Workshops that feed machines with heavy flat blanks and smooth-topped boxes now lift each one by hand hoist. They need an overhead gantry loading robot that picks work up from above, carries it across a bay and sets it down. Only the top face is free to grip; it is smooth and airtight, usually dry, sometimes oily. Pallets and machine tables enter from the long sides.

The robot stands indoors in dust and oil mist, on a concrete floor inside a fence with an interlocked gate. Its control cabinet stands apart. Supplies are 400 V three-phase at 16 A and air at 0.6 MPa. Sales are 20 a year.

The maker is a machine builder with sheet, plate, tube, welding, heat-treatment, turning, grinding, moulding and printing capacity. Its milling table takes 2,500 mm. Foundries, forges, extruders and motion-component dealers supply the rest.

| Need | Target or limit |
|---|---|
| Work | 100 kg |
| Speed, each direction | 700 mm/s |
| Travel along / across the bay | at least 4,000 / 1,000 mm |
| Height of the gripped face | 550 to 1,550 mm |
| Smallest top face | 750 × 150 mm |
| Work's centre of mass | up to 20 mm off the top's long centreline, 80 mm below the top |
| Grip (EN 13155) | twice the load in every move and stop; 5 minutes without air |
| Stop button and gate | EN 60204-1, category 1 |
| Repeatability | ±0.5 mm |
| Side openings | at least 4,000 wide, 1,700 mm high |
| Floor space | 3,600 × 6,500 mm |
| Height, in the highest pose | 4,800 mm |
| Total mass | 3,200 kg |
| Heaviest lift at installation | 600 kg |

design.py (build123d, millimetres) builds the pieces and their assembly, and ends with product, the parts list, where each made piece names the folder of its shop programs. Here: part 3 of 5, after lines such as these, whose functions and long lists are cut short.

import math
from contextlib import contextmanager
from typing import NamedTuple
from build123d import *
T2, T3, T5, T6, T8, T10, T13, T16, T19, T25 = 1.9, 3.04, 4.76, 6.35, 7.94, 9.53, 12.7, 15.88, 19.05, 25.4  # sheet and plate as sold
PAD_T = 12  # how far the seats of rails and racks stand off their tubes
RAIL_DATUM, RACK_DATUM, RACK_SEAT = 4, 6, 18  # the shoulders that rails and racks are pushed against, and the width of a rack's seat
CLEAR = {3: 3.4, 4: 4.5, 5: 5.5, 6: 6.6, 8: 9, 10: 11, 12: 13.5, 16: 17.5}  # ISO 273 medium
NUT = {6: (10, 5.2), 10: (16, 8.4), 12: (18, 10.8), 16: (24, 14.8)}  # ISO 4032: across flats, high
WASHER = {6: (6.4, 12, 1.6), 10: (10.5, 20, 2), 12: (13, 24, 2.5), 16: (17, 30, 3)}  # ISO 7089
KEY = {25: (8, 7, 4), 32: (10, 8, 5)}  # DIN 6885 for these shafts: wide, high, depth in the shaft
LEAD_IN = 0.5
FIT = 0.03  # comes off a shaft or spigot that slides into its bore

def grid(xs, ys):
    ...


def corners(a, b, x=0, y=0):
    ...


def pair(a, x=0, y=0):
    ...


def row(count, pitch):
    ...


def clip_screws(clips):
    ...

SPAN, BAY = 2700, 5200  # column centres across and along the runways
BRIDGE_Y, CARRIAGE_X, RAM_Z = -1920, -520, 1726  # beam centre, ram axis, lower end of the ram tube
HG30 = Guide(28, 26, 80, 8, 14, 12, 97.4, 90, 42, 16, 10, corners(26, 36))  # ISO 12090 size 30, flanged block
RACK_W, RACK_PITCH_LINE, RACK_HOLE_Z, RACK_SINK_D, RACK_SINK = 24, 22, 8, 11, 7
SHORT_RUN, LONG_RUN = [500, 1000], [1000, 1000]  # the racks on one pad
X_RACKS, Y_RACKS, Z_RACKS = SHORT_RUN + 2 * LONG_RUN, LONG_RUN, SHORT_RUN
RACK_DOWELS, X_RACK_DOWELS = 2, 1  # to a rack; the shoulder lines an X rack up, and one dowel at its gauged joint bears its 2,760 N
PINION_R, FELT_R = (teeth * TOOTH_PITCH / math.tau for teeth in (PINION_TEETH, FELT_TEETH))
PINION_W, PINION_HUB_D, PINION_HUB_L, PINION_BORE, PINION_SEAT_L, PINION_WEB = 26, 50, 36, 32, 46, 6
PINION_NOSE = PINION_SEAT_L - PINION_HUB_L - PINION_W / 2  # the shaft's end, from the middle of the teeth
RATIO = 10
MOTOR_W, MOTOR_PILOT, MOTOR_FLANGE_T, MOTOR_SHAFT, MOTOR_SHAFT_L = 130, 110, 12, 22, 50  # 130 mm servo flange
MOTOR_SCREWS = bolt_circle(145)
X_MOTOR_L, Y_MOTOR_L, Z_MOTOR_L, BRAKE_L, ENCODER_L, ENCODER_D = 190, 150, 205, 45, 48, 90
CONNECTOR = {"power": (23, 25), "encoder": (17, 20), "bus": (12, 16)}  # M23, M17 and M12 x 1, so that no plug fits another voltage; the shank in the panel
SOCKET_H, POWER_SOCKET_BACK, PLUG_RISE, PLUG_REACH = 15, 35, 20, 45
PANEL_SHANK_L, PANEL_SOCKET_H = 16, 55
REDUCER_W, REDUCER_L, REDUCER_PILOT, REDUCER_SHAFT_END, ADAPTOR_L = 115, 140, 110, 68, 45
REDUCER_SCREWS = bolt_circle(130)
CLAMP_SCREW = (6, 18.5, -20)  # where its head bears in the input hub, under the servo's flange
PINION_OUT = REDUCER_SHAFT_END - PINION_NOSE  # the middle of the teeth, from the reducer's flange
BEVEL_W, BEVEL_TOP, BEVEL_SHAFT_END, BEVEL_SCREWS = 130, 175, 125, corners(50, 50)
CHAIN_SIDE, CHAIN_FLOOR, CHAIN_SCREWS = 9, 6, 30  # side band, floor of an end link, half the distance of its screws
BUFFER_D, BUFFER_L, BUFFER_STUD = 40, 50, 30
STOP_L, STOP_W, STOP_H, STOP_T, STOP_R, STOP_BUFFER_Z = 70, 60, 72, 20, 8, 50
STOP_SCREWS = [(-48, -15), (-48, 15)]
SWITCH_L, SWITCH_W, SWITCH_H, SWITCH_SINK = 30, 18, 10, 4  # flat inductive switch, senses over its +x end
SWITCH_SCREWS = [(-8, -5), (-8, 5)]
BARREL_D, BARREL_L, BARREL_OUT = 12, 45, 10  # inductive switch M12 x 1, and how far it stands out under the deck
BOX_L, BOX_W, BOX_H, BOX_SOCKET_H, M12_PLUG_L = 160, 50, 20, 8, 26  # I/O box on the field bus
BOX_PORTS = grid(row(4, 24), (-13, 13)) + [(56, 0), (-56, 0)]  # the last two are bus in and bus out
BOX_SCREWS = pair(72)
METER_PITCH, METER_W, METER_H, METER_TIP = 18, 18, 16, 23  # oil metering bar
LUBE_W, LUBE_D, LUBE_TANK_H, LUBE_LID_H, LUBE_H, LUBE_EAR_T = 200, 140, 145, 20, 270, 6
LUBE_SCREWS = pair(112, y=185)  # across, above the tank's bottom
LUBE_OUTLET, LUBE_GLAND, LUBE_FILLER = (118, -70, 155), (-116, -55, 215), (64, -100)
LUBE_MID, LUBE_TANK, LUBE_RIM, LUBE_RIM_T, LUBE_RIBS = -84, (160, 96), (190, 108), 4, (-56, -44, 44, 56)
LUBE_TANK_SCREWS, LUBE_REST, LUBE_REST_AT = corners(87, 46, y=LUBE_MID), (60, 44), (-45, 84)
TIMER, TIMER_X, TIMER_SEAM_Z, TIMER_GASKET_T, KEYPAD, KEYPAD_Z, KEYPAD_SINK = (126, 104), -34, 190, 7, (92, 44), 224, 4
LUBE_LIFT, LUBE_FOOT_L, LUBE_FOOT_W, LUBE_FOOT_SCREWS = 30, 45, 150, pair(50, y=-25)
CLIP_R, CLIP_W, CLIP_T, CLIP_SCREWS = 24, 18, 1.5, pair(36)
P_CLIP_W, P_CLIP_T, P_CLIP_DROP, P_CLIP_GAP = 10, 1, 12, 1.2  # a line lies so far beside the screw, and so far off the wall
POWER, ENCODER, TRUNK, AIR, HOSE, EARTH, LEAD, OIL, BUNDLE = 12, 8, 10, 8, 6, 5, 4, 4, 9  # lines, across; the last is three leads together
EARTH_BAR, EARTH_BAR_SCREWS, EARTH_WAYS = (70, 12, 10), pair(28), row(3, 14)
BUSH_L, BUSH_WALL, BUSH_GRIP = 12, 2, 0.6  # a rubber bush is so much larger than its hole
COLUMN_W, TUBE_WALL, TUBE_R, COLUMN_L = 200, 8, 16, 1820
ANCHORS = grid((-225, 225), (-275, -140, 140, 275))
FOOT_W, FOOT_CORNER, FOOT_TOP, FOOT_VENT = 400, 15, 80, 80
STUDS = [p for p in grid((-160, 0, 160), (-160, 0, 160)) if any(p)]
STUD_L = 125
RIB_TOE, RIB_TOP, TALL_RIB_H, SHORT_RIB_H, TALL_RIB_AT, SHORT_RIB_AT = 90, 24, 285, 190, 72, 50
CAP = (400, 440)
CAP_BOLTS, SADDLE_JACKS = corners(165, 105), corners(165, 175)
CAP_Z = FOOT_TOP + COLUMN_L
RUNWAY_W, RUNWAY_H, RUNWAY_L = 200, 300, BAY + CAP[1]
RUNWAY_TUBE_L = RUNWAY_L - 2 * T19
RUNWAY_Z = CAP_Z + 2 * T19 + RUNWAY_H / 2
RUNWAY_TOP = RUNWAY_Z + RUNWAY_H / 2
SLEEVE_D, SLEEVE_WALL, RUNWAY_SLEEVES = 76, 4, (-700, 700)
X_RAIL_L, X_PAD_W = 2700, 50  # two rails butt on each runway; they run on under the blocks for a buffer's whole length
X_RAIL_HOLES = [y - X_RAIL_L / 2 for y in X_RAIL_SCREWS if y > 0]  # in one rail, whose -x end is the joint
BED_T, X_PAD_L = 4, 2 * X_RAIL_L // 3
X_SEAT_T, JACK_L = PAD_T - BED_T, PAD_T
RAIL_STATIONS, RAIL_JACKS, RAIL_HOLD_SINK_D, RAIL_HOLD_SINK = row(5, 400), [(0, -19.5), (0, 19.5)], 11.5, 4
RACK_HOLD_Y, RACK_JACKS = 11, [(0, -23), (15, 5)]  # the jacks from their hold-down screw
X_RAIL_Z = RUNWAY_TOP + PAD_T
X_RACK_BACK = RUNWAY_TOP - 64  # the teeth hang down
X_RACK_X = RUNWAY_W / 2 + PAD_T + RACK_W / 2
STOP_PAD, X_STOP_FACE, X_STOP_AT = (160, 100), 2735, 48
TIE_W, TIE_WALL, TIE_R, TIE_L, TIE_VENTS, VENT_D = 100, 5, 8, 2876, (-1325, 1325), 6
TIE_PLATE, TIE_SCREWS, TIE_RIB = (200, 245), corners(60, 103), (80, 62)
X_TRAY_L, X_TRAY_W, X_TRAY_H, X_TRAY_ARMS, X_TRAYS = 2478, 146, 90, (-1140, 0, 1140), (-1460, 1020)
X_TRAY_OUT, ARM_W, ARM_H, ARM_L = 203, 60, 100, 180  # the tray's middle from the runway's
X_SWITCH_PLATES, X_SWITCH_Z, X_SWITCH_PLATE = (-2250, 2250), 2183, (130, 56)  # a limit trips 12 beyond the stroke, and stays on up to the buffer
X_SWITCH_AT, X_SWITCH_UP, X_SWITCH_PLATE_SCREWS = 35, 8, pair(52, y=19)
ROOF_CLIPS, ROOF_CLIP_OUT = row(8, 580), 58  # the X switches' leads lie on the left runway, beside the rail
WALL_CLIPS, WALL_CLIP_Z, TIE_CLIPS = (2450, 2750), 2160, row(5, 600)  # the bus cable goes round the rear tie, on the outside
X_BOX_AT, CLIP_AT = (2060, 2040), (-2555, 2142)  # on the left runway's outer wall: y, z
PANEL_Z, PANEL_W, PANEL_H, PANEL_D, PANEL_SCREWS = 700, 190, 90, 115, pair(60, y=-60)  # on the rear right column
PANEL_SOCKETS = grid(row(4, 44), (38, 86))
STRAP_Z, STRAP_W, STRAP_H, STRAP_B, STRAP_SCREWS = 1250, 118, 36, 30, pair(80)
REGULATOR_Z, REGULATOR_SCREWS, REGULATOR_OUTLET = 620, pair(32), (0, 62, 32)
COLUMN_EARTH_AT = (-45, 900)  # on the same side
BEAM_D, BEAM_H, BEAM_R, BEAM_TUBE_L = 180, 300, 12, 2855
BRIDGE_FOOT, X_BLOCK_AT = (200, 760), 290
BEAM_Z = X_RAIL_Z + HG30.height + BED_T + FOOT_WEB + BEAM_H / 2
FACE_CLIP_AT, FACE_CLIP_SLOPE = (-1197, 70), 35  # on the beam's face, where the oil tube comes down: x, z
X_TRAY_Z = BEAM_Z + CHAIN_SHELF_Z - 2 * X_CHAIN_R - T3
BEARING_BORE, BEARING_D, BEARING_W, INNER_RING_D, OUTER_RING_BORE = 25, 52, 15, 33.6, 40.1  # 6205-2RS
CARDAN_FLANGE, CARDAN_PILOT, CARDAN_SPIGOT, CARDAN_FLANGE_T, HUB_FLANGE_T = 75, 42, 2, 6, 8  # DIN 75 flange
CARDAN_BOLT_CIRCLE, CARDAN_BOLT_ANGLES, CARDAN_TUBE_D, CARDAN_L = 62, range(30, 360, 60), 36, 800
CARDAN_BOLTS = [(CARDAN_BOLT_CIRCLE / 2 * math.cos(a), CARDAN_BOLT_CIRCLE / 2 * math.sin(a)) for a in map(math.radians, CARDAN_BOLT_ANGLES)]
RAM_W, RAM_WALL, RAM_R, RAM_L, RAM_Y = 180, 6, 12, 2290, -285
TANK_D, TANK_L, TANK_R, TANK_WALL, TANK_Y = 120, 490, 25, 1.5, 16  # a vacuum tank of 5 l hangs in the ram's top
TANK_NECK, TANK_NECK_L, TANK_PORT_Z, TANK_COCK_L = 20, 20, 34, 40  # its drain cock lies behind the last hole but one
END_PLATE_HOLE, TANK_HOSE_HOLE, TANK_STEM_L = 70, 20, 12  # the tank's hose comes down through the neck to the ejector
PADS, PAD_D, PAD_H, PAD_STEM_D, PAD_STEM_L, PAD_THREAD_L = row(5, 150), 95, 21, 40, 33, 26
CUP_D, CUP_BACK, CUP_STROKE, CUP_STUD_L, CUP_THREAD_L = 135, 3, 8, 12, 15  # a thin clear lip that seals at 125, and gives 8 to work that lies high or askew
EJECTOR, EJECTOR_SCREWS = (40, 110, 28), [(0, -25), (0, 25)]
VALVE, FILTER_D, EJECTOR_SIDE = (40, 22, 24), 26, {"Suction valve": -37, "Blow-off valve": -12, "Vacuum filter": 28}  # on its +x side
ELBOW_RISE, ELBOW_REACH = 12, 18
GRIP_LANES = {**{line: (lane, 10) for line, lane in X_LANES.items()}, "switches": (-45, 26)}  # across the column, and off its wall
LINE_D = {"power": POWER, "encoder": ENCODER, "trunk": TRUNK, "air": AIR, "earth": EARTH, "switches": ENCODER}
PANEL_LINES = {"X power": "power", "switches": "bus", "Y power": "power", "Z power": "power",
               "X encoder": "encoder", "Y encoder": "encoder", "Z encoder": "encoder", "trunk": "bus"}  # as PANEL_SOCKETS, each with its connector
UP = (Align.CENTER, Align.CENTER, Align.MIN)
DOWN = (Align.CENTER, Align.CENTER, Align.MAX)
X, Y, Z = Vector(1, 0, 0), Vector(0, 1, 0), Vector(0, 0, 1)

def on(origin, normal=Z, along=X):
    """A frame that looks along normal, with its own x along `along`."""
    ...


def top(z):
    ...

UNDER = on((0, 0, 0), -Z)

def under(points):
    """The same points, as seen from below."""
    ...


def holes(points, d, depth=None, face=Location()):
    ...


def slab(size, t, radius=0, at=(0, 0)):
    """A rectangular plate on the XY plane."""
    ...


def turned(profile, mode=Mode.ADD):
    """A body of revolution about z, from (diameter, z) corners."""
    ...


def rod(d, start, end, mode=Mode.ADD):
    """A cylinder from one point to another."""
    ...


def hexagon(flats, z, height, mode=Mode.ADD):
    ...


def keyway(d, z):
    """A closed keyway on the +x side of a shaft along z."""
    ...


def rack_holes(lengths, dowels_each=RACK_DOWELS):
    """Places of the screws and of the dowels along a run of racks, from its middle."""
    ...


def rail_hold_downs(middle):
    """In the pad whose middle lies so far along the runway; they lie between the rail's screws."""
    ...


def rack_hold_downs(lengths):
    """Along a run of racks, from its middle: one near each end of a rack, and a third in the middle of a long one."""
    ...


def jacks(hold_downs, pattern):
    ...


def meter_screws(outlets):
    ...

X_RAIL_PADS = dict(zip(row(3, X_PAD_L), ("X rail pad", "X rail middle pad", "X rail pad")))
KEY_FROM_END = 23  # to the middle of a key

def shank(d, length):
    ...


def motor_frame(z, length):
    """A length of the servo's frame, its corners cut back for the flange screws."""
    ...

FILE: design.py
def motor_stator(length):
    """The flange's face is z = 0; the power socket points along +x."""
    with BuildPart() as part:
        slab((MOTOR_W, MOTOR_W), MOTOR_FLANGE_T, 8)
        motor_frame(MOTOR_FLANGE_T, length - MOTOR_FLANGE_T)
        rod(MOTOR_PILOT - FIT, (0, 0, -5), (0, 0, 0))
        rod(CONNECTOR["power"][0], (0, 0, length - POWER_SOCKET_BACK), (MOTOR_W / 2 + SOCKET_H, 0, length - POWER_SOCKET_BACK))
        turned([(0, -5), (25.1, -5), (25.1, 20), (92, 20), (92, 40), (66, 40), (66, length - 40), (92, length - 40), (92, length - 20),
                (25.1, length - 20), (25.1, length), (0, length)], Mode.SUBTRACT)
        holes(MOTOR_SCREWS, CLEAR[8])
    return part.part


def motor_rotor(length, brake=0):
    """Shaft, magnets, the brake's disc if there is one, and the encoder's."""
    with BuildPart() as part:
        end = length + brake
        turned([(0, -MOTOR_SHAFT_L), (MOTOR_SHAFT - 2, -MOTOR_SHAFT_L), (MOTOR_SHAFT, 1 - MOTOR_SHAFT_L), (MOTOR_SHAFT, -5), (25, -5), (25, 20.1), (32, 20.1), (32, 40),
                (64, 40), (64, length - 40), (32, length - 40), (32, length - 20.1), (25, length - 20.1), (25, end), (9, end), (9, end + 18), (44, end + 18), (44, end + 20), (0, end + 20)])
        if brake:
            rod(96, (0, 0, length + 8), (0, 0, length + 16))
    return part.part


def make_z_motor_brake():
    with BuildPart() as part:
        motor_frame(0, BRAKE_L)
        turned([(0, 0), (40, 0), (40, 7.7), (98, 7.7), (98, 16.3), (40, 16.3), (40, BRAKE_L), (0, BRAKE_L)], Mode.SUBTRACT)
    return part.part


def make_encoder():
    with BuildPart() as part:
        Cylinder(ENCODER_D / 2, ENCODER_L, align=UP)
        fillet(part.edges().sort_by(Axis.Z)[-1], 6)
        rod(CONNECTOR["encoder"][0], (0, 0, ENCODER_L / 2), (ENCODER_D / 2 + SOCKET_H, 0, ENCODER_L / 2))
        turned([(0, 0), (80, 0), (80, 14), (12, 14), (12, 17), (48, 17), (48, 21), (80, 21), (80, ENCODER_L - 8), (0, ENCODER_L - 8)], Mode.SUBTRACT)
    return part.part


def motor_adaptor(face):
    """A reducer's input end: the servo's flange lies on z = face."""
    with BuildSketch(Plane.XY.offset(face - ADAPTOR_L)) as sketch:
        RectangleRounded(MOTOR_W, MOTOR_W, 8)
    extrude(sketch.sketch, ADAPTOR_L)
    turned([(0, face), (MOTOR_PILOT + 2 * LEAD_IN, face), (MOTOR_PILOT, face - LEAD_IN), (MOTOR_PILOT, face - 7), (70, face - 7), (70, face - 36),
            (40.1, face - 36), (40.1, face - 58), (0, face - 58)], Mode.SUBTRACT)
    holes(MOTOR_SCREWS, 8, 18, top(face))
    rod(12, Vector(CLAMP_SCREW) + Z * face, (MOTOR_W / 2, CLAMP_SCREW[1], CLAMP_SCREW[2] + face), Mode.SUBTRACT)  # for the key that tightens the clamp


def reducer_input(stub):
    """Clamp hub and sun; the servo's flange lies on z = 0."""
    with BuildPart() as part:
        turned([(MOTOR_SHAFT, -8), (52, -8), (52, -35.9), (40, -35.9), (40, -57), (14, -57), (14, -stub), (0, -stub), (0, -MOTOR_SHAFT_L - 2), (MOTOR_SHAFT, -MOTOR_SHAFT_L - 2)])
        with Locations((0, 20, -8)):
            Box(1.5, 30, 26, align=DOWN, mode=Mode.SUBTRACT)
        seat = Vector(CLAMP_SCREW)
        for d, start, end in ((11, 0, 30), (CLEAR[6], -seat.X, 0), (6, -30, 0)):
            rod(d, seat + X * start, seat + X * end, Mode.SUBTRACT)
    return part.part


def make_planetary_case():
    """The output flange's face is z = 0, and the servo lies toward +z."""
    with BuildPart() as part:
        slab((REDUCER_W, REDUCER_W), 20, 10)
        rod(REDUCER_PILOT - FIT, (0, 0, -10), (0, 0, 0))
        rod(REDUCER_W - 3, (0, 0, 20), (0, 0, REDUCER_L - ADAPTOR_L))
        motor_adaptor(REDUCER_L)
        turned([(0, -10), (40.1, -10), (40.1, 40), (92, 40), (92, 82), (0, 82)], Mode.SUBTRACT)
        holes(REDUCER_SCREWS, 8, 20)
    return part.part


def make_planetary_output():
    with BuildPart() as part:
        end = -REDUCER_SHAFT_END
        turned([(0, end), (PINION_BORE - 2, end), (PINION_BORE - FIT, end + 1), (PINION_BORE - FIT, -12), (40, -12), (40, 40.1), (88, 40.1), (88, 81), (16, 81), (16, 50), (0, 50)])
        holes([(0, 0)], 10, 24, on((0, 0, end), -Z))
        keyway(PINION_BORE, end + KEY_FROM_END)
    return part.part


def make_bevel_case():
    """The output runs along y, the servo stands toward +z, and the face at -x is screwed down."""
    with BuildPart() as part:
        Box(BEVEL_W, BEVEL_W, BEVEL_W)
        fillet(part.edges().filter_by(Axis.X), 8)
        rod(80, (0, -BEVEL_W / 2 - 5, 0), (0, BEVEL_W / 2 + 5, 0))
        rod(REDUCER_W - 3, (0, 0, BEVEL_W / 2), (0, 0, BEVEL_TOP - ADAPTOR_L))
        motor_adaptor(BEVEL_TOP)
        rod(30.1, (0, -BEVEL_W, 0), (0, BEVEL_W, 0), Mode.SUBTRACT)
        rod(100, (0, -35, 0), (0, 35, 0), Mode.SUBTRACT)
        rod(30, (0, 0, 0), (0, 0, BEVEL_TOP), Mode.SUBTRACT)
        holes(BEVEL_SCREWS, 8, 18, on((-BEVEL_W / 2, 0, 0), -X, Y))
    return part.part


def make_bevel_output():
    """A through shaft along z, with its crown wheel."""
    with BuildPart() as part:
        d, end = BEARING_BORE - FIT, BEVEL_SHAFT_END
        half = [(0, end), (d - 2, end), (d, end - 1), (d, 72), (30, 72), (30, 34.9), (40, 34.9)]
        turned([*half, (40, 24), (92, 24), (92, 8), (40, 8), *[(across, -z) for across, z in half[::-1]]])
        for side in (-1, 1):
            keyway(BEARING_BORE, side * (end - KEY_FROM_END))
    return part.part


def make_cardan_shaft():
    """Along z between its flanges. Its joints and its sliding spline run straight, and are drawn as one solid"""
    with BuildPart() as part:
        rod(CARDAN_TUBE_D, (0, 0, 86), (0, 0, CARDAN_L - 86))
        for end in (Location(), on((0, 0, CARDAN_L), -Z)):
            with Locations(end):
                Cylinder(CARDAN_FLANGE / 2, CARDAN_FLANGE_T, align=UP)
                Cylinder(25, 14, align=UP)
                with Locations((0, 0, 72)):
                    Cylinder(25, 10, align=UP)
                with Locations((0, 0, 82)):
                    Cone(25, CARDAN_TUBE_D / 2, 26, align=UP)
                with Locations((0, 0, 43)):
                    Cylinder(8, 54, rotation=(90, 0, 0))
                    Cylinder(8, 54, rotation=(0, 90, 0))
            for across, middle in ((Y, 33), (-Y, 33), (X, 53), (-X, 53)):
                with BuildSketch(Plane(end * on(across * 15 + Z * middle, across, Z))):
                    SlotOverall(46, 26)
                extrude(amount=10)
            holes([(0, 0)], CARDAN_PILOT, CARDAN_SPIGOT + 0.5, end)
            holes(CARDAN_BOLTS, 6.2, CARDAN_FLANGE_T, end)
        rod(CARDAN_TUBE_D - 6, (0, 0, 110), (0, 0, CARDAN_L - 110), Mode.SUBTRACT)
    return part.part


def make_buffer():
    with BuildPart() as part:
        Cylinder(BUFFER_D / 2, BUFFER_L, align=UP)
        fillet(part.edges().sort_by(Axis.Z)[-1], 8)
        shank(8, BUFFER_STUD)
    return part.part


# ================================================================ bought: chains, electrics, oil and air
def chain_link(chain, end=False):
    """From the eyes at x = 0 to the pins one pitch on. An end link has a floor with two screw holes in place of rungs.
    The teeth and ties on that floor, which relieve the lines, are left off"""
    pitch, high, half, band = chain.pitch, chain.high, chain.wide / 2, CHAIN_SIDE / 2 - 0.2
    with BuildPart() as part:
        for side in (-1, 1):
            for hub, far, middle in ((0, pitch, half - band / 2), (pitch, 0, half - CHAIN_SIDE + band / 2)):
                with BuildSketch(Plane.XZ.offset(side * middle)):
                    with Locations((hub, 0)):
                        Circle(high / 2)
                    with Locations(((hub + pitch / 2) / 2, 0)):
                        Rectangle(pitch / 2, high)
                    if not hub:
                        Circle(9.25, mode=Mode.SUBTRACT)
                extrude(amount=band / 2, both=True)
            with Locations((pitch / 2, side * (half - CHAIN_SIDE / 2), 0)):
                Box(pitch - high - 1, CHAIN_SIDE, high)
            rod(18, (pitch, side * (half - CHAIN_SIDE), 0), (pitch, side * (half - 0.5), 0))
        inside = chain.wide - 2 * CHAIN_SIDE
        if end:
            with Locations((pitch / 2, 0, -high / 2)):
                Box(20, inside, CHAIN_FLOOR, align=UP)
            holes(grid([pitch / 2], (-CHAIN_SCREWS, CHAIN_SCREWS)), CLEAR[6])
        else:
            with Locations(*[(pitch / 2, 0, side * (high / 2 - 6.5)) for side in (-1, 1)]):
                Box(20, inside, 5)
            with Locations(*[(pitch / 2, y, 0) for y in chain.dividers]):
                Box(12, 2, high - 18)
    return part.part


def make_switch():
    with BuildPart() as part:
        Box(SWITCH_L, SWITCH_W, SWITCH_H, align=UP)
        with Locations(*[(*p, SWITCH_H) for p in SWITCH_SCREWS]):
            CounterBoreHole(CLEAR[3] / 2, 3, SWITCH_SINK)
    return part.part


def make_barrel_switch():
    """Senses under z = 0; its lead leaves at the top."""
    with BuildPart() as part:
        turned([(0, 0), (BARREL_D - 1, 0), (BARREL_D, 0.5), (BARREL_D, BARREL_L - 5), (8, BARREL_L - 5), (7, BARREL_L), (0, BARREL_L)])
    return part.part


def make_io_box():
    with BuildPart() as part:
        slab((BOX_L, BOX_W), BOX_H, 6)
        with Locations(*[(*p, BOX_H) for p in BOX_PORTS]):
            Cylinder(8, BOX_SOCKET_H, align=UP)
        holes(BOX_PORTS, 12, BOX_SOCKET_H, top(BOX_H + BOX_SOCKET_H))
        holes(BOX_SCREWS, CLEAR[4])
    return part.part


def make_m12_plug():
    with BuildPart() as part:
        turned([(0, -7), (12, -7), (12, 0), (15, 0), (15, 14), (10, M12_PLUG_L), (0, M12_PLUG_L)])
    return part.part


def angled_plug(kind):
    """Screwed onto a socket whose end is z = 0; the cable leaves along +x."""
    with BuildPart() as part:
        d = CONNECTOR[kind][0]
        end = PLUG_RISE + d / 2 + 1.5
        turned([(d, -10), (d + 5, -10), (d + 5, 6), (d + 1, 6), (d + 1, end), (0, end), (0, 0), (d, 0)])
        rod(d - 1, (0, 0, PLUG_RISE), (PLUG_REACH, 0, PLUG_RISE))
    return part.part


def panel_socket(kind):
    """The end of one of the robot's cables. Its collar lies on the panel at z = 0; under its nut stands the thread for the cabinet's plug."""
    with BuildPart() as part:
        (d, shank_d), end = CONNECTOR[kind], -PANEL_SHANK_L - SOCKET_H
        turned([(0, end + 10), (d - 4, end + 10), (d - 4, end), (d, end), (d, -PANEL_SHANK_L), (shank_d, -PANEL_SHANK_L), (shank_d, 0), (shank_d + 7, 0), (shank_d + 7, 4),
                (shank_d, 4), (shank_d, PANEL_SOCKET_H - 10), (shank_d - 5, PANEL_SOCKET_H), (0, PANEL_SOCKET_H)])
    return part.part


def make_cable_grommet():
    """Split rubber block that grips the lines under the strap; they run along y, and its lips lie above and below the strap."""
    with BuildPart() as part:
        with BuildSketch(Plane.XZ):
            Rectangle(STRAP_W, STRAP_H, align=(Align.CENTER, Align.MIN))
            chamfer(vertices().group_by(Axis.Y)[-1], 2)
        extrude(amount=STRAP_B / 2 + 3, both=True)
        with Locations(*[(0, side * (STRAP_B + 3) / 2, STRAP_H) for side in (-1, 1)]):
            Box(STRAP_W - 4, 3, 3, align=UP)
        for line, (x, z) in GRIP_LANES.items():
            rod(LINE_D[line.split()[-1]], (x, -STRAP_B, z), (x, STRAP_B, z), Mode.SUBTRACT)
    return part.part


def make_clip():
    """Saddle clip; the cables run along y."""
    with BuildPart() as part:
        with BuildSketch(Plane.XZ):
            Rectangle(2 * CLIP_SCREWS[1][0] + 16, CLIP_T, align=(Align.CENTER, Align.MIN))
            with Locations((0, CLIP_R / 2)):
                SlotOverall(4 * CLIP_R, 2 * (CLIP_R + CLIP_T), rotation=90)
                SlotOverall(4 * CLIP_R - 2 * CLIP_T, 2 * CLIP_R, rotation=90, mode=Mode.SUBTRACT)
            Rectangle(4 * CLIP_R, 4 * CLIP_R, align=(Align.CENTER, Align.MAX), mode=Mode.SUBTRACT)
        extrude(amount=CLIP_W / 2, both=True)
        holes(CLIP_SCREWS, CLEAR[5])
    return part.part


def p_clip(d):
    """Its screw stands at the origin, and the line runs along x."""
    with BuildPart() as part:
        slab((P_CLIP_W, P_CLIP_DROP + 5), P_CLIP_T, at=(0, (5 - P_CLIP_DROP) / 2))
        start, end = ((side * P_CLIP_W / 2, -P_CLIP_DROP, d / 2 + P_CLIP_GAP) for side in (-1, 1))
        rod(d + 2 * P_CLIP_T, start, end)
        rod(d, start, end, Mode.SUBTRACT)
        holes([(0, 0)], CLEAR[4])
    return part.part


def make_earth_bar():
    """Each conductor goes in from +y, under a clamping screw of its own."""
    with BuildPart() as part:
        Box(*EARTH_BAR, align=UP)
        for x in EARTH_WAYS:
            rod(7, (x, 0, EARTH_BAR[2]), (x, 0, EARTH_BAR[2] + 4))
        holes(grid(EARTH_WAYS, [EARTH_BAR[2] / 2]), EARTH + 0.2, None, on((0, 0, 0), -Y))
        holes(EARTH_BAR_SCREWS, CLEAR[5])
    return part.part


def bush(hole):
    """Pushed into a hole in the face z = 0; it keeps the lines off the edge."""
    with BuildPart() as part:
        bore, shank_d = hole - 2 * BUSH_WALL, hole + BUSH_GRIP
        turned([(bore, -BUSH_L), (hole - 1, -BUSH_L), (shank_d, 2 - BUSH_L), (shank_d, 0), (hole + 6, 0), (hole + 6, BUSH_WALL), (bore, BUSH_WALL)])
    return part.part


LUBE_LID_Z, TIMER_FRONT = LUBE_TANK_H + LUBE_LID_H, LUBE_MID - TIMER[1] / 2


def timer_section(z, height, wider=0, mode=Mode.ADD):
    with BuildSketch(Plane.XY.offset(z)) as sketch, Locations((TIMER_X, LUBE_MID)):
        RectangleRounded(TIMER[0] + 2 * wider, TIMER[1] + 2 * wider, 6 + wider)
    extrude(sketch.sketch, height, mode=mode)


def make_lubricator_pump():
    """Lid, timer and pump; its ears lie on y = 0, and z = 0 is the tank's bottom."""
    with BuildPart() as part:
        with BuildSketch(Plane.XY.offset(LUBE_TANK_H)), Locations((0, -LUBE_D / 2)):
            RectangleRounded(LUBE_W, LUBE_D, 10)
        extrude(amount=LUBE_LID_H)
        timer_section(LUBE_LID_Z, TIMER_SEAM_Z - LUBE_LID_Z, 2)
        timer_section(TIMER_SEAM_Z, LUBE_H - TIMER_SEAM_Z)
        fillet(part.edges().group_by(Axis.Z)[-1], 4)
        with BuildSketch(Plane.XZ), Locations((0, LUBE_SCREWS[1][1] - 12)):
            RectangleRounded(2 * LUBE_SCREWS[1][0] + 24, 52, 10)
        extrude(amount=LUBE_EAR_T)
        with Locations((TIMER_X, TIMER_FRONT, KEYPAD_Z)):
            Box(KEYPAD[0], 2 * KEYPAD_SINK, KEYPAD[1], mode=Mode.SUBTRACT)
        rod(36, (LUBE_FILLER[0], -45, LUBE_LID_Z), (LUBE_FILLER[0], -45, LUBE_LID_Z + 34))  # pressure gauge
        rod(10, (0, *LUBE_OUTLET[1:]), LUBE_OUTLET)
        rod(44, (TIMER_X, -LUBE_D / 2, 20), (TIMER_X, -LUBE_D / 2, LUBE_TANK_H))  # gear pump
        rod(8, (45, -LUBE_D / 2, 45), (45, -LUBE_D / 2, LUBE_TANK_H))  # level switch
        rod(26, (45, -LUBE_D / 2, 25), (45, -LUBE_D / 2, 45))
        holes(LUBE_SCREWS, CLEAR[6], 2 * LUBE_EAR_T, on((0, 0, 0), -Y))
        holes(under(LUBE_TANK_SCREWS), 5, 10, on((0, 0, LUBE_TANK_H), -Z))
    return part.part


def make_lubricator_tank():
    with BuildPart() as part:
        slab(LUBE_TANK, LUBE_TANK_H, 20, at=(0, LUBE_MID))
        fillet(part.edges().group_by(Axis.Z)[0], 10)
        offset(amount=-3, openings=part.faces().sort_by(Axis.Z)[-1])
        with BuildSketch(Plane.XY.offset(LUBE_TANK_H)), Locations((0, LUBE_MID)):
            RectangleRounded(*LUBE_RIM, 6)
            RectangleRounded(*LUBE_TANK, 20, mode=Mode.SUBTRACT)
        extrude(amount=-LUBE_RIM_T)
        with Locations(*[(*p, LUBE_TANK_H) for p in grid(LUBE_RIBS, [LUBE_MID - LUBE_TANK[1] / 2]) + corners(LUBE_TANK[0] / 2, 14, y=LUBE_MID)]):
            Box(4, 4, LUBE_TANK_H - 12, align=DOWN)
        holes(LUBE_TANK_SCREWS, CLEAR[5])
    return part.part


def make_timer_gasket():
    with BuildPart() as part:
        timer_section(TIMER_SEAM_Z, TIMER_GASKET_T, 6)
        timer_section(TIMER_SEAM_Z, TIMER_GASKET_T, mode=Mode.SUBTRACT)
    return part.part


def make_timer_keypad():
    """Two display windows over four keys; its back is z = 0."""
    with BuildPart() as part:
        slab(KEYPAD, 2.5)
        with Locations(*[(x, 9, 2.5) for x in row(2, 40)]):
            Box(32, 14, 2, mode=Mode.SUBTRACT)
        with Locations(*[(x, -11, 2.5) for x in row(4, 20)]):
            Box(12, 10, 3)
    return part.part


def make_timer_gland():
    with BuildPart() as part:
        length = TIMER_X - TIMER[0] / 2 - LUBE_GLAND[0]
        hexagon(22, 0, 5)
        turned([(0, 5), (20, 5), (20, length - 4), (12, length), (0, length)])
    return part.part


def make_filler_cap():
    with BuildPart() as part:
        turned([(0, 0), (34, 0), (34, 17), (28, 20), (0, 20)])
        holes([(place.position.X, place.position.Y) for place in PolarLocations(18, 12)], 4)
    return part.part


def make_lubricator_rest():
    """Lies on the bracket with z = 0, and steadies the tank."""
    with BuildPart() as part:
        slab(LUBE_REST, -LUBE_MID - LUBE_TANK[1] / 2, 4)
    return part.part


def metering_bar(outlets):
    """Metering valves point along +y, the feed and through ports along -y; the last bar of a line has its through port plugged."""
    with BuildPart() as part:
        slab((outlets * METER_PITCH + 28, METER_W), METER_H)
        for x, tip in [(x, METER_TIP) for x in row(outlets, METER_PITCH)] + [(x, -METER_TIP) for x in row(2, METER_PITCH)]:
            rod(9, (x, 0, METER_H / 2), (x, tip, METER_H / 2))
        holes(meter_screws(outlets), CLEAR[5])
    return part.part


def make_regulator():
    """Filter, regulator, gauge and pressure switch; lies on the column at z = 0, and y is up."""
    with BuildPart() as part:
        slab((84, 40), 3, 4)
        Box(48, 48, 56, align=UP)
        middle = REGULATOR_OUTLET[2]
        rod(40, (0, -120, middle), (0, 0, middle))
        rod(12, (0, 0, middle), REGULATOR_OUTLET)
        rod(42, (0, 0, 56), (0, 0, 74))
        rod(14, (0, 15, middle), (-46, 15, middle))  # air inlet
        rod(12, (0, 15, middle), (40, 15, middle))  # M12 socket of the pressure switch
        holes(REGULATOR_SCREWS, CLEAR[6])
    return part.part


EJECTOR_PORTS = [(-30, -35), (-30, 0), (-30, 35), (7, 65), (-7, 65)]  # to the pads, from front to rear
EJECTOR_WIRE, EJECTOR_INLET = pair(7, y=-65)


def make_ejector():
    """Hangs under z = 0; the tank's hose is pushed into the stem on its top."""
    with BuildPart() as part:
        Box(*EJECTOR, align=DOWN)
        turned([(AIR, 0), (14, 0), (14, TANK_STEM_L), (AIR, TANK_STEM_L)])
        z = -EJECTOR[2] / 2
        for x, y in [*EJECTOR_PORTS, EJECTOR_WIRE, EJECTOR_INLET]:
            rod(12, (0, y, z) if abs(x) > EJECTOR[0] / 2 else (x, 0, z), (x, y, z))
        holes(EJECTOR_SCREWS, CLEAR[5])
    return part.part


def make_head_valve():
    """A solenoid valve on the ejector's side, which is z = 0; its button works it by hand."""
    with BuildPart() as part:
        slab(VALVE[1:], VALVE[0] - 2, 3)
        Cylinder(4, VALVE[0], align=UP)
    return part.part


def make_vacuum_filter():
    """Its clear bowl unscrews from the ejector's side, which is z = 0."""
    with BuildPart() as part:
        Cylinder(FILTER_D / 2, VALVE[0], align=UP)
        fillet(part.edges().sort_by(Axis.Z)[-1], 4)
        turned([(16, 0), (FILTER_D - 4, 0), (FILTER_D - 4, VALVE[0] - 4), (16, VALVE[0] - 4)], Mode.SUBTRACT)
    return part.part


def make_vacuum_tank():
    """Hangs by its neck from z = 0. Its port is at the top, so that water and dust stay below, over the drain cock."""
    with BuildPart() as part:
        for inset, mode in ((0, Mode.ADD), (TANK_WALL, Mode.SUBTRACT)):
            with BuildSketch(Plane.XZ) as section:
                with Locations((0, -TANK_L / 2)):
                    RectangleRounded(TANK_D - 2 * inset, TANK_L - 2 * inset, TANK_R - inset)
                split(bisect_by=Plane.YZ)
            revolve(section.sketch, Axis.Z, mode=mode)
        turned([(0, 0), (TANK_NECK, 0), (TANK_NECK, TANK_NECK_L), (14, TANK_NECK_L), (14, TANK_PORT_Z), (0, TANK_PORT_Z)])
        rod(6, (0, 0, -2 * TANK_WALL), (0, 0, TANK_PORT_Z), Mode.SUBTRACT)
        cock = -TANK_L - TANK_COCK_L
        rod(14, (0, 0, cock), (0, 0, -TANK_L))
        rod(6, (0, 0, cock + 12), (0, -36, cock + 12))
    return part.part


def make_suction_cup():
    """Its back lies on the pad's face at z = 0. The cleats inside, on which the work lands, are left off"""
    with BuildPart() as part:
        rim = -CUP_BACK - CUP_STROKE
        turned([(5, -CUP_BACK), (PAD_D - 5, -CUP_BACK), (CUP_D - 4, rim), (CUP_D, rim), (CUP_D, rim + 1), (PAD_D, 0), (10, 0), (10, CUP_STUD_L - 1), (8, CUP_STUD_L), (5, CUP_STUD_L)])
    return part.part


def make_elbow():
    """Push-in elbow M8; the hose leaves along +x."""
    with BuildPart() as part:
        shank(8, 7)
        hexagon(12, 0, 5)
        rod(11, (0, 0, 5), (0, 0, ELBOW_RISE + 6))
        rod(10, (0, 0, ELBOW_RISE), (ELBOW_REACH, 0, ELBOW_RISE))
        rod(4, (0, 0, -7), (0, 0, ELBOW_RISE + 2), Mode.SUBTRACT)
        rod(3.5, (0, 0, ELBOW_RISE), (ELBOW_REACH, 0, ELBOW_RISE), Mode.SUBTRACT)
    return part.part


# ================================================================ the list of copies, and the order in which they go in
PLACES, BODIES, JOINS, JOINTS, LOOPS, COUPLES, CABLES = {}, {"frame": []}, [], [], [], [], []
ORDER = []
BENCHES = [ORDER]  # the last one takes the next step
SIDES = (-1, 1)

BRIDGE = Pos(0, BRIDGE_Y, BEAM_Z)
CARRIAGE = BRIDGE * Pos(CARRIAGE_X, 0, 0)
RAM = Pos(CARRIAGE_X, BRIDGE_Y + RAM_Y, RAM_Z)


def xyz(vector):
    return [round(v, 4) + 0.0 for v in Vector(vector)]


def spot(frame, *point):
    return (frame * Pos(*point)).position


def way_of(frame, way):
    return spot(frame, way) - frame.position


def facing(origin, normal):
    """A frame on an upright face, with y up."""
    return on(origin, normal, Z.cross(normal))


def ribbed(corner, toe, back, t):
    """Where a rib stands, half its thickness to each side of its corner."""
    return on(Vector(corner) - toe.cross(back) * t / 2, toe.cross(back), toe)


def sided(side):
    """The frame of a runway or a bridge foot: +x is outward."""
    return Pos(side * SPAN / 2, 0, 0) * Rot(0, 0, 90 - 90 * side)


def spread(face, points, z=0):
    return [face * Pos(*p, z) for p in points]


def copy(body, piece, place):
    PLACES.setdefault(piece, []).append(place)
    name = f"{piece}-{len(PLACES[piece])}"
    BODIES.setdefault(body, []).append(name)
    return name


def copies(piece, shape):
    return [place * shape for place in PLACES[piece]]


def step(names, way, travel=60, **more):
    BENCHES[-1].append({"put": names, "from": xyz(way), "travel": travel, **more})


def step_along(names, *moves, **more):
    BENCHES[-1].append({"put": names, "path": [xyz(move) for move in moves], **more})


def put(body, piece, places, way=Z, travel=60, welded_to=None):
    """Copies of one piece; way is where each comes from, in its own frame."""
    steps = {}
    names = [copy(body, piece, place) for place in places]
    for name, place in zip(names, places):
        steps.setdefault(tuple(xyz(way_of(place, way))), []).append(name)
    for world_way, together in steps.items():
        step(together, world_way, travel)
    if welded_to:
        weld(names, welded_to)
    return names


def one(body, piece, place, way=Z, travel=60, welded_to=None):
    return put(body, piece, [place], way, travel, welded_to)[0]


def weld(names, onto):
    """MAG fillet welds, stitched along the pads of bridge and ram; beams and ram are then straightened and stress-relieved. The beads are left off"""
    JOINS.extend([name, other, "weld"] for name in names for other in onto)


@contextmanager
def group(name, *moves):
    """What is built aside, then brought in as one; the moves lead from its place outward."""
    BENCHES.append([])
    yield
    steps = BENCHES.pop()
    BENCHES[-1].append({"group": name, "steps": steps})
    step_along([f"@{name}"], *moves)


def screws(body, d, length, face, points, z=0, kind="Screw", washers=False, travel=None):
    """Every screw and stud in a tapped hole goes in with medium thread locker."""
    if washers:
        put(body, f"Washer M{d}", spread(face, points, z))
    return put(body, f"{kind} M{d}x{length}", spread(face, points, z + (WASHER[d][2] if washers else 0)), travel=travel or length + 10)


def nuts(body, d, face, points, z, travel=60, kind="Nut"):
    put(body, f"Washer M{d}", spread(face, points, z), travel=travel)
    put(body, f"{kind} M{d}", spread(face, points, z + WASHER[d][2]), travel=travel)


def dowels(body, d, length, face, points, z, pressed_in):
    JOINS.extend([name, pressed_in, "press"] for name in put(body, f"Dowel {d}x{length}", spread(face, points, z)))


def pour(body, piece, place, bonded_to):
    name = copy(body, piece, place)
    BENCHES[-1].append({"put": [name], "in_place": "poured"})
    JOINS.extend([name, other, "glue"] for other in bonded_to)


def hinge(name, parent, frame, axis, **more):
    JOINTS.append({"name": name, "type": "hinge", "on": parent, "moves": name, "at": xyz(frame.position), "axis": xyz(axis), **more})


# ================================================================ what the axes share
def fit_rail(body, piece, guide, places, seat, screw_l):
    """Pushed against the pad's shoulder as its screws are tightened."""
    one(body, piece, seat)
    screws(body, guide.screw, screw_l, seat, grid(places, [0]), guide.rail_h - guide.sink)


def fit_racks(body, lengths, start, pads, dowel_in=10, dowels_each=RACK_DOWELS):
    """A run of racks from the frame `start`, two on each pad; gives each rack's name by the place where it begins."""
    names = {}
    for k, length in enumerate(lengths):
        begin = sum(lengths[:k])
        names[begin] = one(body, f"Rack {length}", start * Pos(begin, 0, 0), Y)
    face = start * on((sum(lengths) / 2, RACK_W / 2, RACK_HOLE_Z), Y)
    (screw_places, dowel_places), to_a_pad = rack_holes(lengths, dowels_each), 2 * dowels_each
    screws(body, 6, 25, face, grid(screw_places, [0]), -RACK_SINK)
    for k, pad in enumerate(pads):
        dowels(body, 6, 32, face, grid(dowel_places[to_a_pad * k:to_a_pad * (k + 1)], [0]), -RACK_W - dowel_in, pad)
    return start, names


def along_rack(racks, frame):
    return (racks[0].inverse() * frame).position.X


def meshed(racks, frame, radius):
    """A gear that rolls on the racks, at the origin of `frame` and with its hub to their screw heads."""
    u = along_rack(racks, frame)
    return racks[0] * Pos(u, 0, RACK_PITCH_LINE + radius) * Rot(0, math.degrees(u / radius), 0) * on((0, 0, 0), Y, -Z)


def roll(name, parent, axis, racks, gear, frame, radius, sense):
    """Hinges a gear on its carrier and couples it to the axis; sense is 1 where the axis carries it along the rack's +x."""
    hinge(name, parent, frame, way_of(racks[0], Y))
    rack_there = racks[1][max(begin for begin in racks[1] if begin <= along_rack(racks, frame))]
    COUPLES.append({"follows": name, "drive": axis, "ratio": round(sense * math.degrees(1 / radius), 6), "between": [gear, rack_there], "unit": True})


def fit_key(body, shaft, d, z):
    one(body, f"Key {KEY[d][0]}", shaft * on((d / 2 - KEY[d][2], 0, z), X, Z))


def fit_pinion(body, gear):
    fit_key(body, gear, PINION_BORE, KEY_FROM_END - PINION_NOSE)
    name = one(body, "Pinion", gear, -Z)
    screws(body, 10, 25, gear * UNDER, [(0, 0)], PINION_NOSE + PINION_WEB)
    return name


def fit_felt(name, parent, axis, racks, seat, sense):
    """Screws a felt pinion's axle into the face `seat`, whose x is the way of its oil fitting."""
    frame = meshed(racks, seat, FELT_R)
    gear = copy(name, "Felt pinion", frame)
    step([copy(parent, f"{axis} felt axle", seat), gear], way_of(seat, Z))
    roll(name, parent, axis, racks, gear, frame, FELT_R, sense)


def fit_reducer(axis, parent, kind, case, output, flange):
    """Case, output and input of a reducer; `flange` is the servo's seat."""
    names = [copy(parent, f"{kind} case", case), copy(f"{axis} pinion", f"{kind} output", output), copy(f"{axis} rotor", f"{kind} input", flange)]
    hinge(f"{axis} rotor", parent, flange, way_of(flange, Z))
    COUPLES.append({"follows": f"{axis} rotor", "drive": f"{axis} pinion", "ratio": RATIO, "between": [names[2], names[1]], "unit": True})
    return names


def fit_motor(axis, parent, flange, length, brake, clamp, plugs_toward):
    """A servo with its plugs; gives the frames in which its power and encoder cables leave along +x."""
    names = [copy(parent, f"{axis} motor stator", flange), copy(f"{axis} rotor", f"{axis} motor rotor", flange)]
    if brake:
        names.append(copy(parent, "Z motor brake", flange * Pos(0, 0, length)))
    names.append(copy(parent, f"{axis} encoder", flange * Pos(0, 0, length + brake)))
    step(names, way_of(flange, Z))
    screws(parent, 8, 25, flange, MOTOR_SCREWS, MOTOR_FLANGE_T)
    screws(f"{axis} rotor", 6, 20, flange * on(CLAMP_SCREW, X, Y), [(0, 0)], travel=MOTOR_W)
    JOINS.append([names[1], clamp, "clamp"])
    sockets = [flange * on((x + SOCKET_H, 0, z), X, plugs_toward) for x, z in ((MOTOR_W / 2, length - POWER_SOCKET_BACK), (ENCODER_D / 2, length + brake + ENCODER_L / 2))]
    one(parent, "Angled plug", sockets[0])
    one(parent, "Encoder plug", sockets[1])
    return spread(sockets[0], [(PLUG_REACH, 0)], PLUG_RISE) + spread(sockets[1], [(PLUG_REACH, 0)], PLUG_RISE)


def fit_planetary(axis, parent, seat, t, gear, length, brake, plugs_toward):
    """Reducer, servo and pinion on a plate of thickness t, whose reducer side is `seat`."""
    flange = seat * Pos(0, 0, REDUCER_L)
    names = fit_reducer(axis, parent, "Planetary", seat, gear * Pos(0, 0, PINION_OUT), flange)
    step(names, way_of(seat, Z), 80)
    screws(parent, 8, 30, seat * UNDER, REDUCER_SCREWS, t)
    return fit_pinion(f"{axis} pinion", gear), fit_motor(axis, parent, flange, length, brake, names[2], plugs_toward)

def fit_stop(body, seat):
    with group(f"stop {len(PLACES.get('Stop block', [])) + 1}", way_of(seat, Z) * 80):
        one(body, "Stop block", seat)
        one(body, "Buffer", seat * on((0, 0, STOP_BUFFER_Z), X, Y))
        one(body, "Lock nut M8", seat * on((-STOP_T, 0, STOP_BUFFER_Z), -X, Y))
    screws(body, 10, 30, seat, STOP_SCREWS, STOP_T)


def fit_switches(body, seats):
    """Gives the frames in which their leads leave along +x."""
    put(body, "Proximity switch", seats)
    for seat in seats:
        screws(body, 3, 12, seat, SWITCH_SCREWS, SWITCH_H - SWITCH_SINK)
    return [seat * on((-SWITCH_L / 2, 0, SWITCH_H / 2), Z, -X) for seat in seats]


def fit_box(body, seat, ports):
    """An I/O box with plugs in these ports; gives the frames in which their leads leave along +x."""
    one(body, "IO box", seat)
    screws(body, 4, 25, seat, BOX_SCREWS, BOX_H)
    plugs = spread(seat, [BOX_PORTS[k] for k in ports], BOX_H + BOX_SOCKET_H)
    put(body, "M12 plug", plugs)
    return [plug * on((0, 0, M12_PLUG_L), X, Z) for plug in plugs]


def fit_lubricator(body, seat):
    one(body, "Lubricator bracket", seat)
    screws(body, 6, 16, seat, LUBE_FOOT_SCREWS, T6)
    pump = seat * Pos(0, 0, LUBE_LIFT)
    parts = [("Lubricator pump", Pos()), ("Lubricator tank", Pos()), ("Timer gasket", Pos()), ("Filler cap", Pos(*LUBE_FILLER, LUBE_LID_Z)),
             ("Timer keypad", facing((TIMER_X, TIMER_FRONT + KEYPAD_SINK, KEYPAD_Z), -Y)), ("Timer gland", facing((TIMER_X - TIMER[0] / 2, *LUBE_GLAND[1:]), -X)),
             ("Lubricator rest", facing((LUBE_REST_AT[0], 0, LUBE_REST_AT[1]), -Y)), *[("Tank screw", on((*at, LUBE_TANK_H - LUBE_RIM_T), -Z)) for at in LUBE_TANK_SCREWS]]
    step([copy(body, piece, pump * place) for piece, place in parts], -Y, 150)
    screws(body, 6, 12, pump * facing((0, 0, 0), -Y), LUBE_SCREWS, LUBE_EAR_T)
    return pump * Pos(LUBE_OUTLET), pump * on(LUBE_GLAND, Z, -X)


def fit_meter(body, seat, outlets):
    """Gives the frames of its valves and of its two feed ports."""
    one(body, f"Metering bar {outlets}", seat)
    screws(body, 5, 25, seat, meter_screws(outlets), METER_H)
    ports = lambda count, side: [seat * on((x, side * METER_TIP, METER_H / 2), Z, side * Y) for x in row(count, METER_PITCH)]
    return ports(outlets, 1), ports(2, -1)


def fit_earth_bar(body, seat):
    """On a spot left bare of paint; gives the frames in which its conductors leave along +x."""
    one(body, "Earth bar", seat)
    screws(body, 5, 16, seat, EARTH_BAR_SCREWS, EARTH_BAR[2])
    return [seat * on((x, 0, EARTH_BAR[2] / 2), Z, Y) for x in EARTH_WAYS]


def fit_bush(body, hole, seat, pressed_in):
    JOINS.append([one(body, f"Bush {hole}", seat, travel=20), pressed_in, "press"])


def fit_p_clips(body, piece, face, points):
    put(body, piece, spread(face, points))
    screws(body, 4, 8, face, points, P_CLIP_T, "Button screw")


def fit_line_clips(body, piece, face, clips, screw_l=8):
    put(body, piece, [face * clip for clip in clips], travel=20)
    screws(body, 4, screw_l, face, clip_screws(clips), P_CLIP_T, "Button screw")


def fit_clip(body, seat):
    one(body, "Cable clip", seat * Rot(0, 0, 90))
    screws(body, 5, 10, seat * Rot(0, 0, 90), CLIP_SCREWS, CLIP_T, "Button screw")


# ================================================================ frame
ENDS = {}  # where each line ends: a frame whose +x is the way out
SUPPLY_COLUMN = Pos(SPAN / 2, BAY / 2, 0)


def build_column(column, tube_piece):
    one("frame", "Floor plate", column)
    put("frame", "Anchor", spread(column, ANCHORS))
    put("frame", f"Stud M16x{STUD_L}", spread(column, STUDS, STUD_L + 1))
    put("frame", "Nut M16", spread(column, STUDS, FOOT_TOP - T19 - NUT[16][1]), travel=STUD_L)  # these level the column
    half = COLUMN_W / 2
    with group(f"column {len(PLACES['Floor plate'])}", Z * 100):
        foot = one("frame", "Column foot", column * Pos(0, 0, FOOT_TOP - T19))
        tube = one("frame", tube_piece, column * Pos(0, 0, FOOT_TOP), welded_to=[foot])
        cap = one("frame", "Column cap", column * Pos(0, 0, CAP_Z), welded_to=[tube])
        tall = [column * ribbed((a * TALL_RIB_AT, b * half, FOOT_TOP), b * Y, Z, T13) for a, b in grid(SIDES, SIDES)]
        short = [column * ribbed((a * half, b * SHORT_RIB_AT, FOOT_TOP), a * X, Z, T13) for a, b in grid(SIDES, SIDES)]
        put("frame", "Tall column rib", tall, X, 100, [foot, tube])
        put("frame", "Short column rib", short, X, 100, [foot, tube])
        put("frame", "Short column rib", [column * ribbed(out * half + Z * CAP_Z, out, -Z, T13) for out in (X, Y, -X, -Y)], X, 100, [cap, tube])
    for studs in (STUDS[:4], STUDS[4:]):
        nuts("frame", 16, column, studs, FOOT_TOP, TALL_RIB_H + 15)


def x_stop_pads(side):
    return [sided(side) * on((0, end * X_STOP_FACE, RUNWAY_TOP), Z, -end * Y) for end in SIDES]


def build_runway(side):
    """Gives its tube."""
    runway, half, saddle_z = sided(side), RUNWAY_W / 2, CAP_Z + T19
    saddles = spread(runway, grid([0], (-BAY / 2, BAY / 2)), saddle_z)
    with group(f"runway {side}", Z * 300):
        tube = one("frame", "Right runway tube" if side > 0 else "Left runway tube", runway * Pos(0, 0, RUNWAY_Z))
        put("frame", "Runway sleeve", [runway * facing((0, y, RUNWAY_Z), X) for y in RUNWAY_SLEEVES], Z, RUNWAY_W, [tube])
        for end, saddle_place, stop_pad in zip(SIDES, saddles, x_stop_pads(side)):
            saddle = one("frame", "Saddle", saddle_place, -Z, welded_to=[tube])
            cap = one("frame", "Runway end cap", runway * facing((0, end * RUNWAY_TUBE_L / 2, RUNWAY_Z), end * Y), welded_to=[tube, saddle])
            for edge, back in ((end, cap), (-end, tube)):
                for out, piece in ((1, "Outer saddle rib"), (-1, "Inner saddle rib")):
                    one("frame", piece, saddle_place * ribbed((out * half, edge * (CAP[1] - T13) / 2, T19), out * X, Z, T13), X, 100, [saddle, back])
            one("frame", "X stop pad", stop_pad, welded_to=[tube])
        if side > 0:
            put("frame", "Tray arm", [runway * facing((half, y + arm, X_TRAY_Z), X) for y in X_TRAYS for arm in X_TRAY_ARMS], welded_to=[tube])
    for saddle in saddles:
        for bolts in (CAP_BOLTS[:2], CAP_BOLTS[2:]):
            screws("frame", 16, 90, saddle * UNDER, bolts, T19, "Bolt", washers=True, travel=SHORT_RIB_H + 100)  # threaded up to the head
        nuts("frame", 16, saddle, CAP_BOLTS, T19)
        screws("frame", 16, 55, saddle, SADDLE_JACKS, 55)
    return tube


def set_pad(piece, place, hold_downs, jack_pattern, screw_z, screw_l):
    """A pad stands on its jack screws, and is held against them."""
    with group(f"{piece} {len(PLACES.get(piece, [])) + 1}", way_of(place, Z) * 60):
        pad = one("frame", piece, place * Pos(0, 0, BED_T))
        screws("frame", 5, JACK_L, place, jacks(hold_downs, jack_pattern), JACK_L, "Set screw")
    screws("frame", 6, screw_l, place, hold_downs, screw_z, "Button screw")
    return pad


def fit_x_guides(side, tube):
    """On the frame as it stands, levelled and tied. Gives the run of racks."""
    runway = sided(side)
    roof, wall = runway * on((0, 0, RUNWAY_TOP), Z, Y), runway * facing((-RUNWAY_W / 2, 0, X_RACK_BACK), -X)
    rail_pads = [set_pad(piece, roof * Pos(x, 0, 0), rail_hold_downs(x), RAIL_JACKS, PAD_T - RAIL_HOLD_SINK, 16) for x, piece in X_RAIL_PADS.items()]
    pour("frame", "X rail bed", roof, [tube, *rail_pads])
    for end in SIDES:
        fit_rail("frame", "X rail", HG30, X_RAIL_HOLES, runway * on((0, end * X_RAIL_L / 2, X_RAIL_Z), Z, end * Y), 35)
    for end in SIDES[::-1]:
        place = on((side * SPAN / 2, BRIDGE_Y + end * X_BLOCK_AT, X_RAIL_Z), Z, -end * Y)
        step([copy("bridge", "Block 30", place)], -Y, 1200)
    for stop_pad in x_stop_pads(side):
        for at in (-X_STOP_AT, X_STOP_AT):
            fit_stop("frame", stop_pad * Pos(0, at, T13))
    rack_pads, start = [], -sum(X_RACKS) / 2
    for piece, run in (("X rack end pad", SHORT_RUN), ("X rack pad", LONG_RUN), ("X rack pad", LONG_RUN)):
        rack_pads.append(set_pad(piece, wall * Pos(start + sum(run) / 2, 0, 0), rack_hold_downs(run), RACK_JACKS, PAD_T + RACK_DATUM, 25))
        start += sum(run)
    pour("frame", "X rack bed", wall, [tube, *rack_pads])
    return fit_racks("frame", X_RACKS, runway * on((-X_RACK_X, sum(X_RACKS) / 2, X_RACK_BACK), -Z, -Y), rack_pads, X_SEAT_T, X_RACK_DOWELS)


TIE_Y = RUNWAY_L / 2 + T13 + TIE_W / 2


def build_tie(end):
    plates = [facing((side * SPAN / 2, end * RUNWAY_L / 2, RUNWAY_Z), end * Y) for side in SIDES]
    with group(f"tie {end}", Y * end * 200):
        tube = one("frame", "Tie tube", Pos(0, end * TIE_Y, RUNWAY_Z))
        put("frame", "Tie cap", [facing((side * TIE_L / 2, end * TIE_Y, RUNWAY_Z), side * X) for side in SIDES], welded_to=[tube])
        for place in plates:
            plate = one("frame", "Tie plate", place, -Z, welded_to=[tube])
            put("frame", "Tie rib", [place * ribbed((0, up * TIE_W / 2, T13), Z, up * Y, T10) for up in SIDES], X, 100, [tube, plate])
    for place in plates:
        screws("frame", 12, 30, place, TIE_SCREWS, T13, washers=True)


def fit_frame_services():
    for y in X_TRAYS:
        tray = on((SPAN / 2 + X_TRAY_OUT, y, X_TRAY_Z), Z, Y)
        one("frame", "X chain tray", tray, travel=100)
        arms = X_TRAY_ARMS[y == X_TRAYS[1]:]  # the chain's end link shares the screws of the one left out
        screws("frame", 6, 10, tray, grid(arms, (-CHAIN_SCREWS, CHAIN_SCREWS)), T3, "Button screw")
    wall = lambda y, z: facing((-(SPAN + RUNWAY_W) / 2, y, z), -X)
    ENDS["X switches"] = []
    for y, places in zip(X_SWITCH_PLATES, ((X_SWITCH_AT, -X_SWITCH_AT), (-X_SWITCH_AT,))):  # front limit, reference; rear limit
        plate = wall(y, X_SWITCH_Z)
        one("frame", "X switch plate", plate)
        screws("frame", 5, 16, plate, X_SWITCH_PLATE_SCREWS, T6, "Button screw")
        ENDS["X switches"] += fit_switches("frame", [plate * Pos(x, X_SWITCH_UP, T6) * Rot(0, 0, 90) for x in places])
    fit_clip("frame", wall(*CLIP_AT))
    fit_p_clips("frame", "Lead clip", on((-SPAN / 2 - ROOF_CLIP_OUT, 0, RUNWAY_TOP), Z, -Y), grid(ROOF_CLIPS, [0]))
    fit_p_clips("frame", "Lead clip", wall(0, WALL_CLIP_Z), [(-y, 0) for y in WALL_CLIPS])
    fit_p_clips("frame", "Lead clip", facing((0, TIE_Y + TIE_W / 2, RUNWAY_Z), Y), grid(TIE_CLIPS, [0]))
    ENDS["frame box"] = fit_box("frame", wall(*X_BOX_AT) * Rot(0, 0, 180), (2, 4, 6, 8))

    panel = SUPPLY_COLUMN * facing((0, -COLUMN_W / 2, PANEL_Z), -Y)
    one("frame", "Socket panel", panel)
    screws("frame", 6, 12, panel, PANEL_SCREWS, T3, "Button screw")
    ENDS["panel"] = {}
    for (line, kind), (x, out) in zip(PANEL_LINES.items(), PANEL_SOCKETS):
        socket = panel * on((x, 0, out), Y)
        one("frame", "Bus socket" if kind == "bus" else f"{line} socket", socket)
        one("frame", "Gland nut" if kind == "power" else f"Thin nut M{CONNECTOR[kind][1]}", socket * UNDER * Pos(0, 0, T3))
        ENDS["panel"][line] = socket * on((0, 0, PANEL_SOCKET_H), X, Z)
    strap = SUPPLY_COLUMN * facing((0, -COLUMN_W / 2, STRAP_Z), -Y)
    one("frame", "Cable grommet", strap)
    one("frame", "Cable strap", strap * Rot(0, 0, 90))
    screws("frame", 6, 10, strap, STRAP_SCREWS, T2, "Button screw")
    regulator = SUPPLY_COLUMN * facing((COLUMN_W / 2, 0, REGULATOR_Z), X)
    one("frame", "Air regulator", regulator)
    screws("frame", 6, 12, regulator, REGULATOR_SCREWS, 3, "Button screw")
    ENDS["regulator"] = regulator * on(REGULATOR_OUTLET, Z, Y)
    ENDS["frame earth"] = fit_earth_bar("frame", SUPPLY_COLUMN * facing((COLUMN_W / 2, *COLUMN_EARTH_AT), X))


# ================================================================ bridge
FOOT_Z = -BEAM_H / 2 - T19
HANGER_BACK = BEAM_D / 2 + T25
Y_TRAY_Z = BEAM_H / 2 + T10
FACE_CLIP = BRIDGE * facing((FACE_CLIP_AT[0], -BEAM_D / 2, FACE_CLIP_AT[1]), -Y) * Rot(0, 0, 180 + FACE_CLIP_SLOPE)
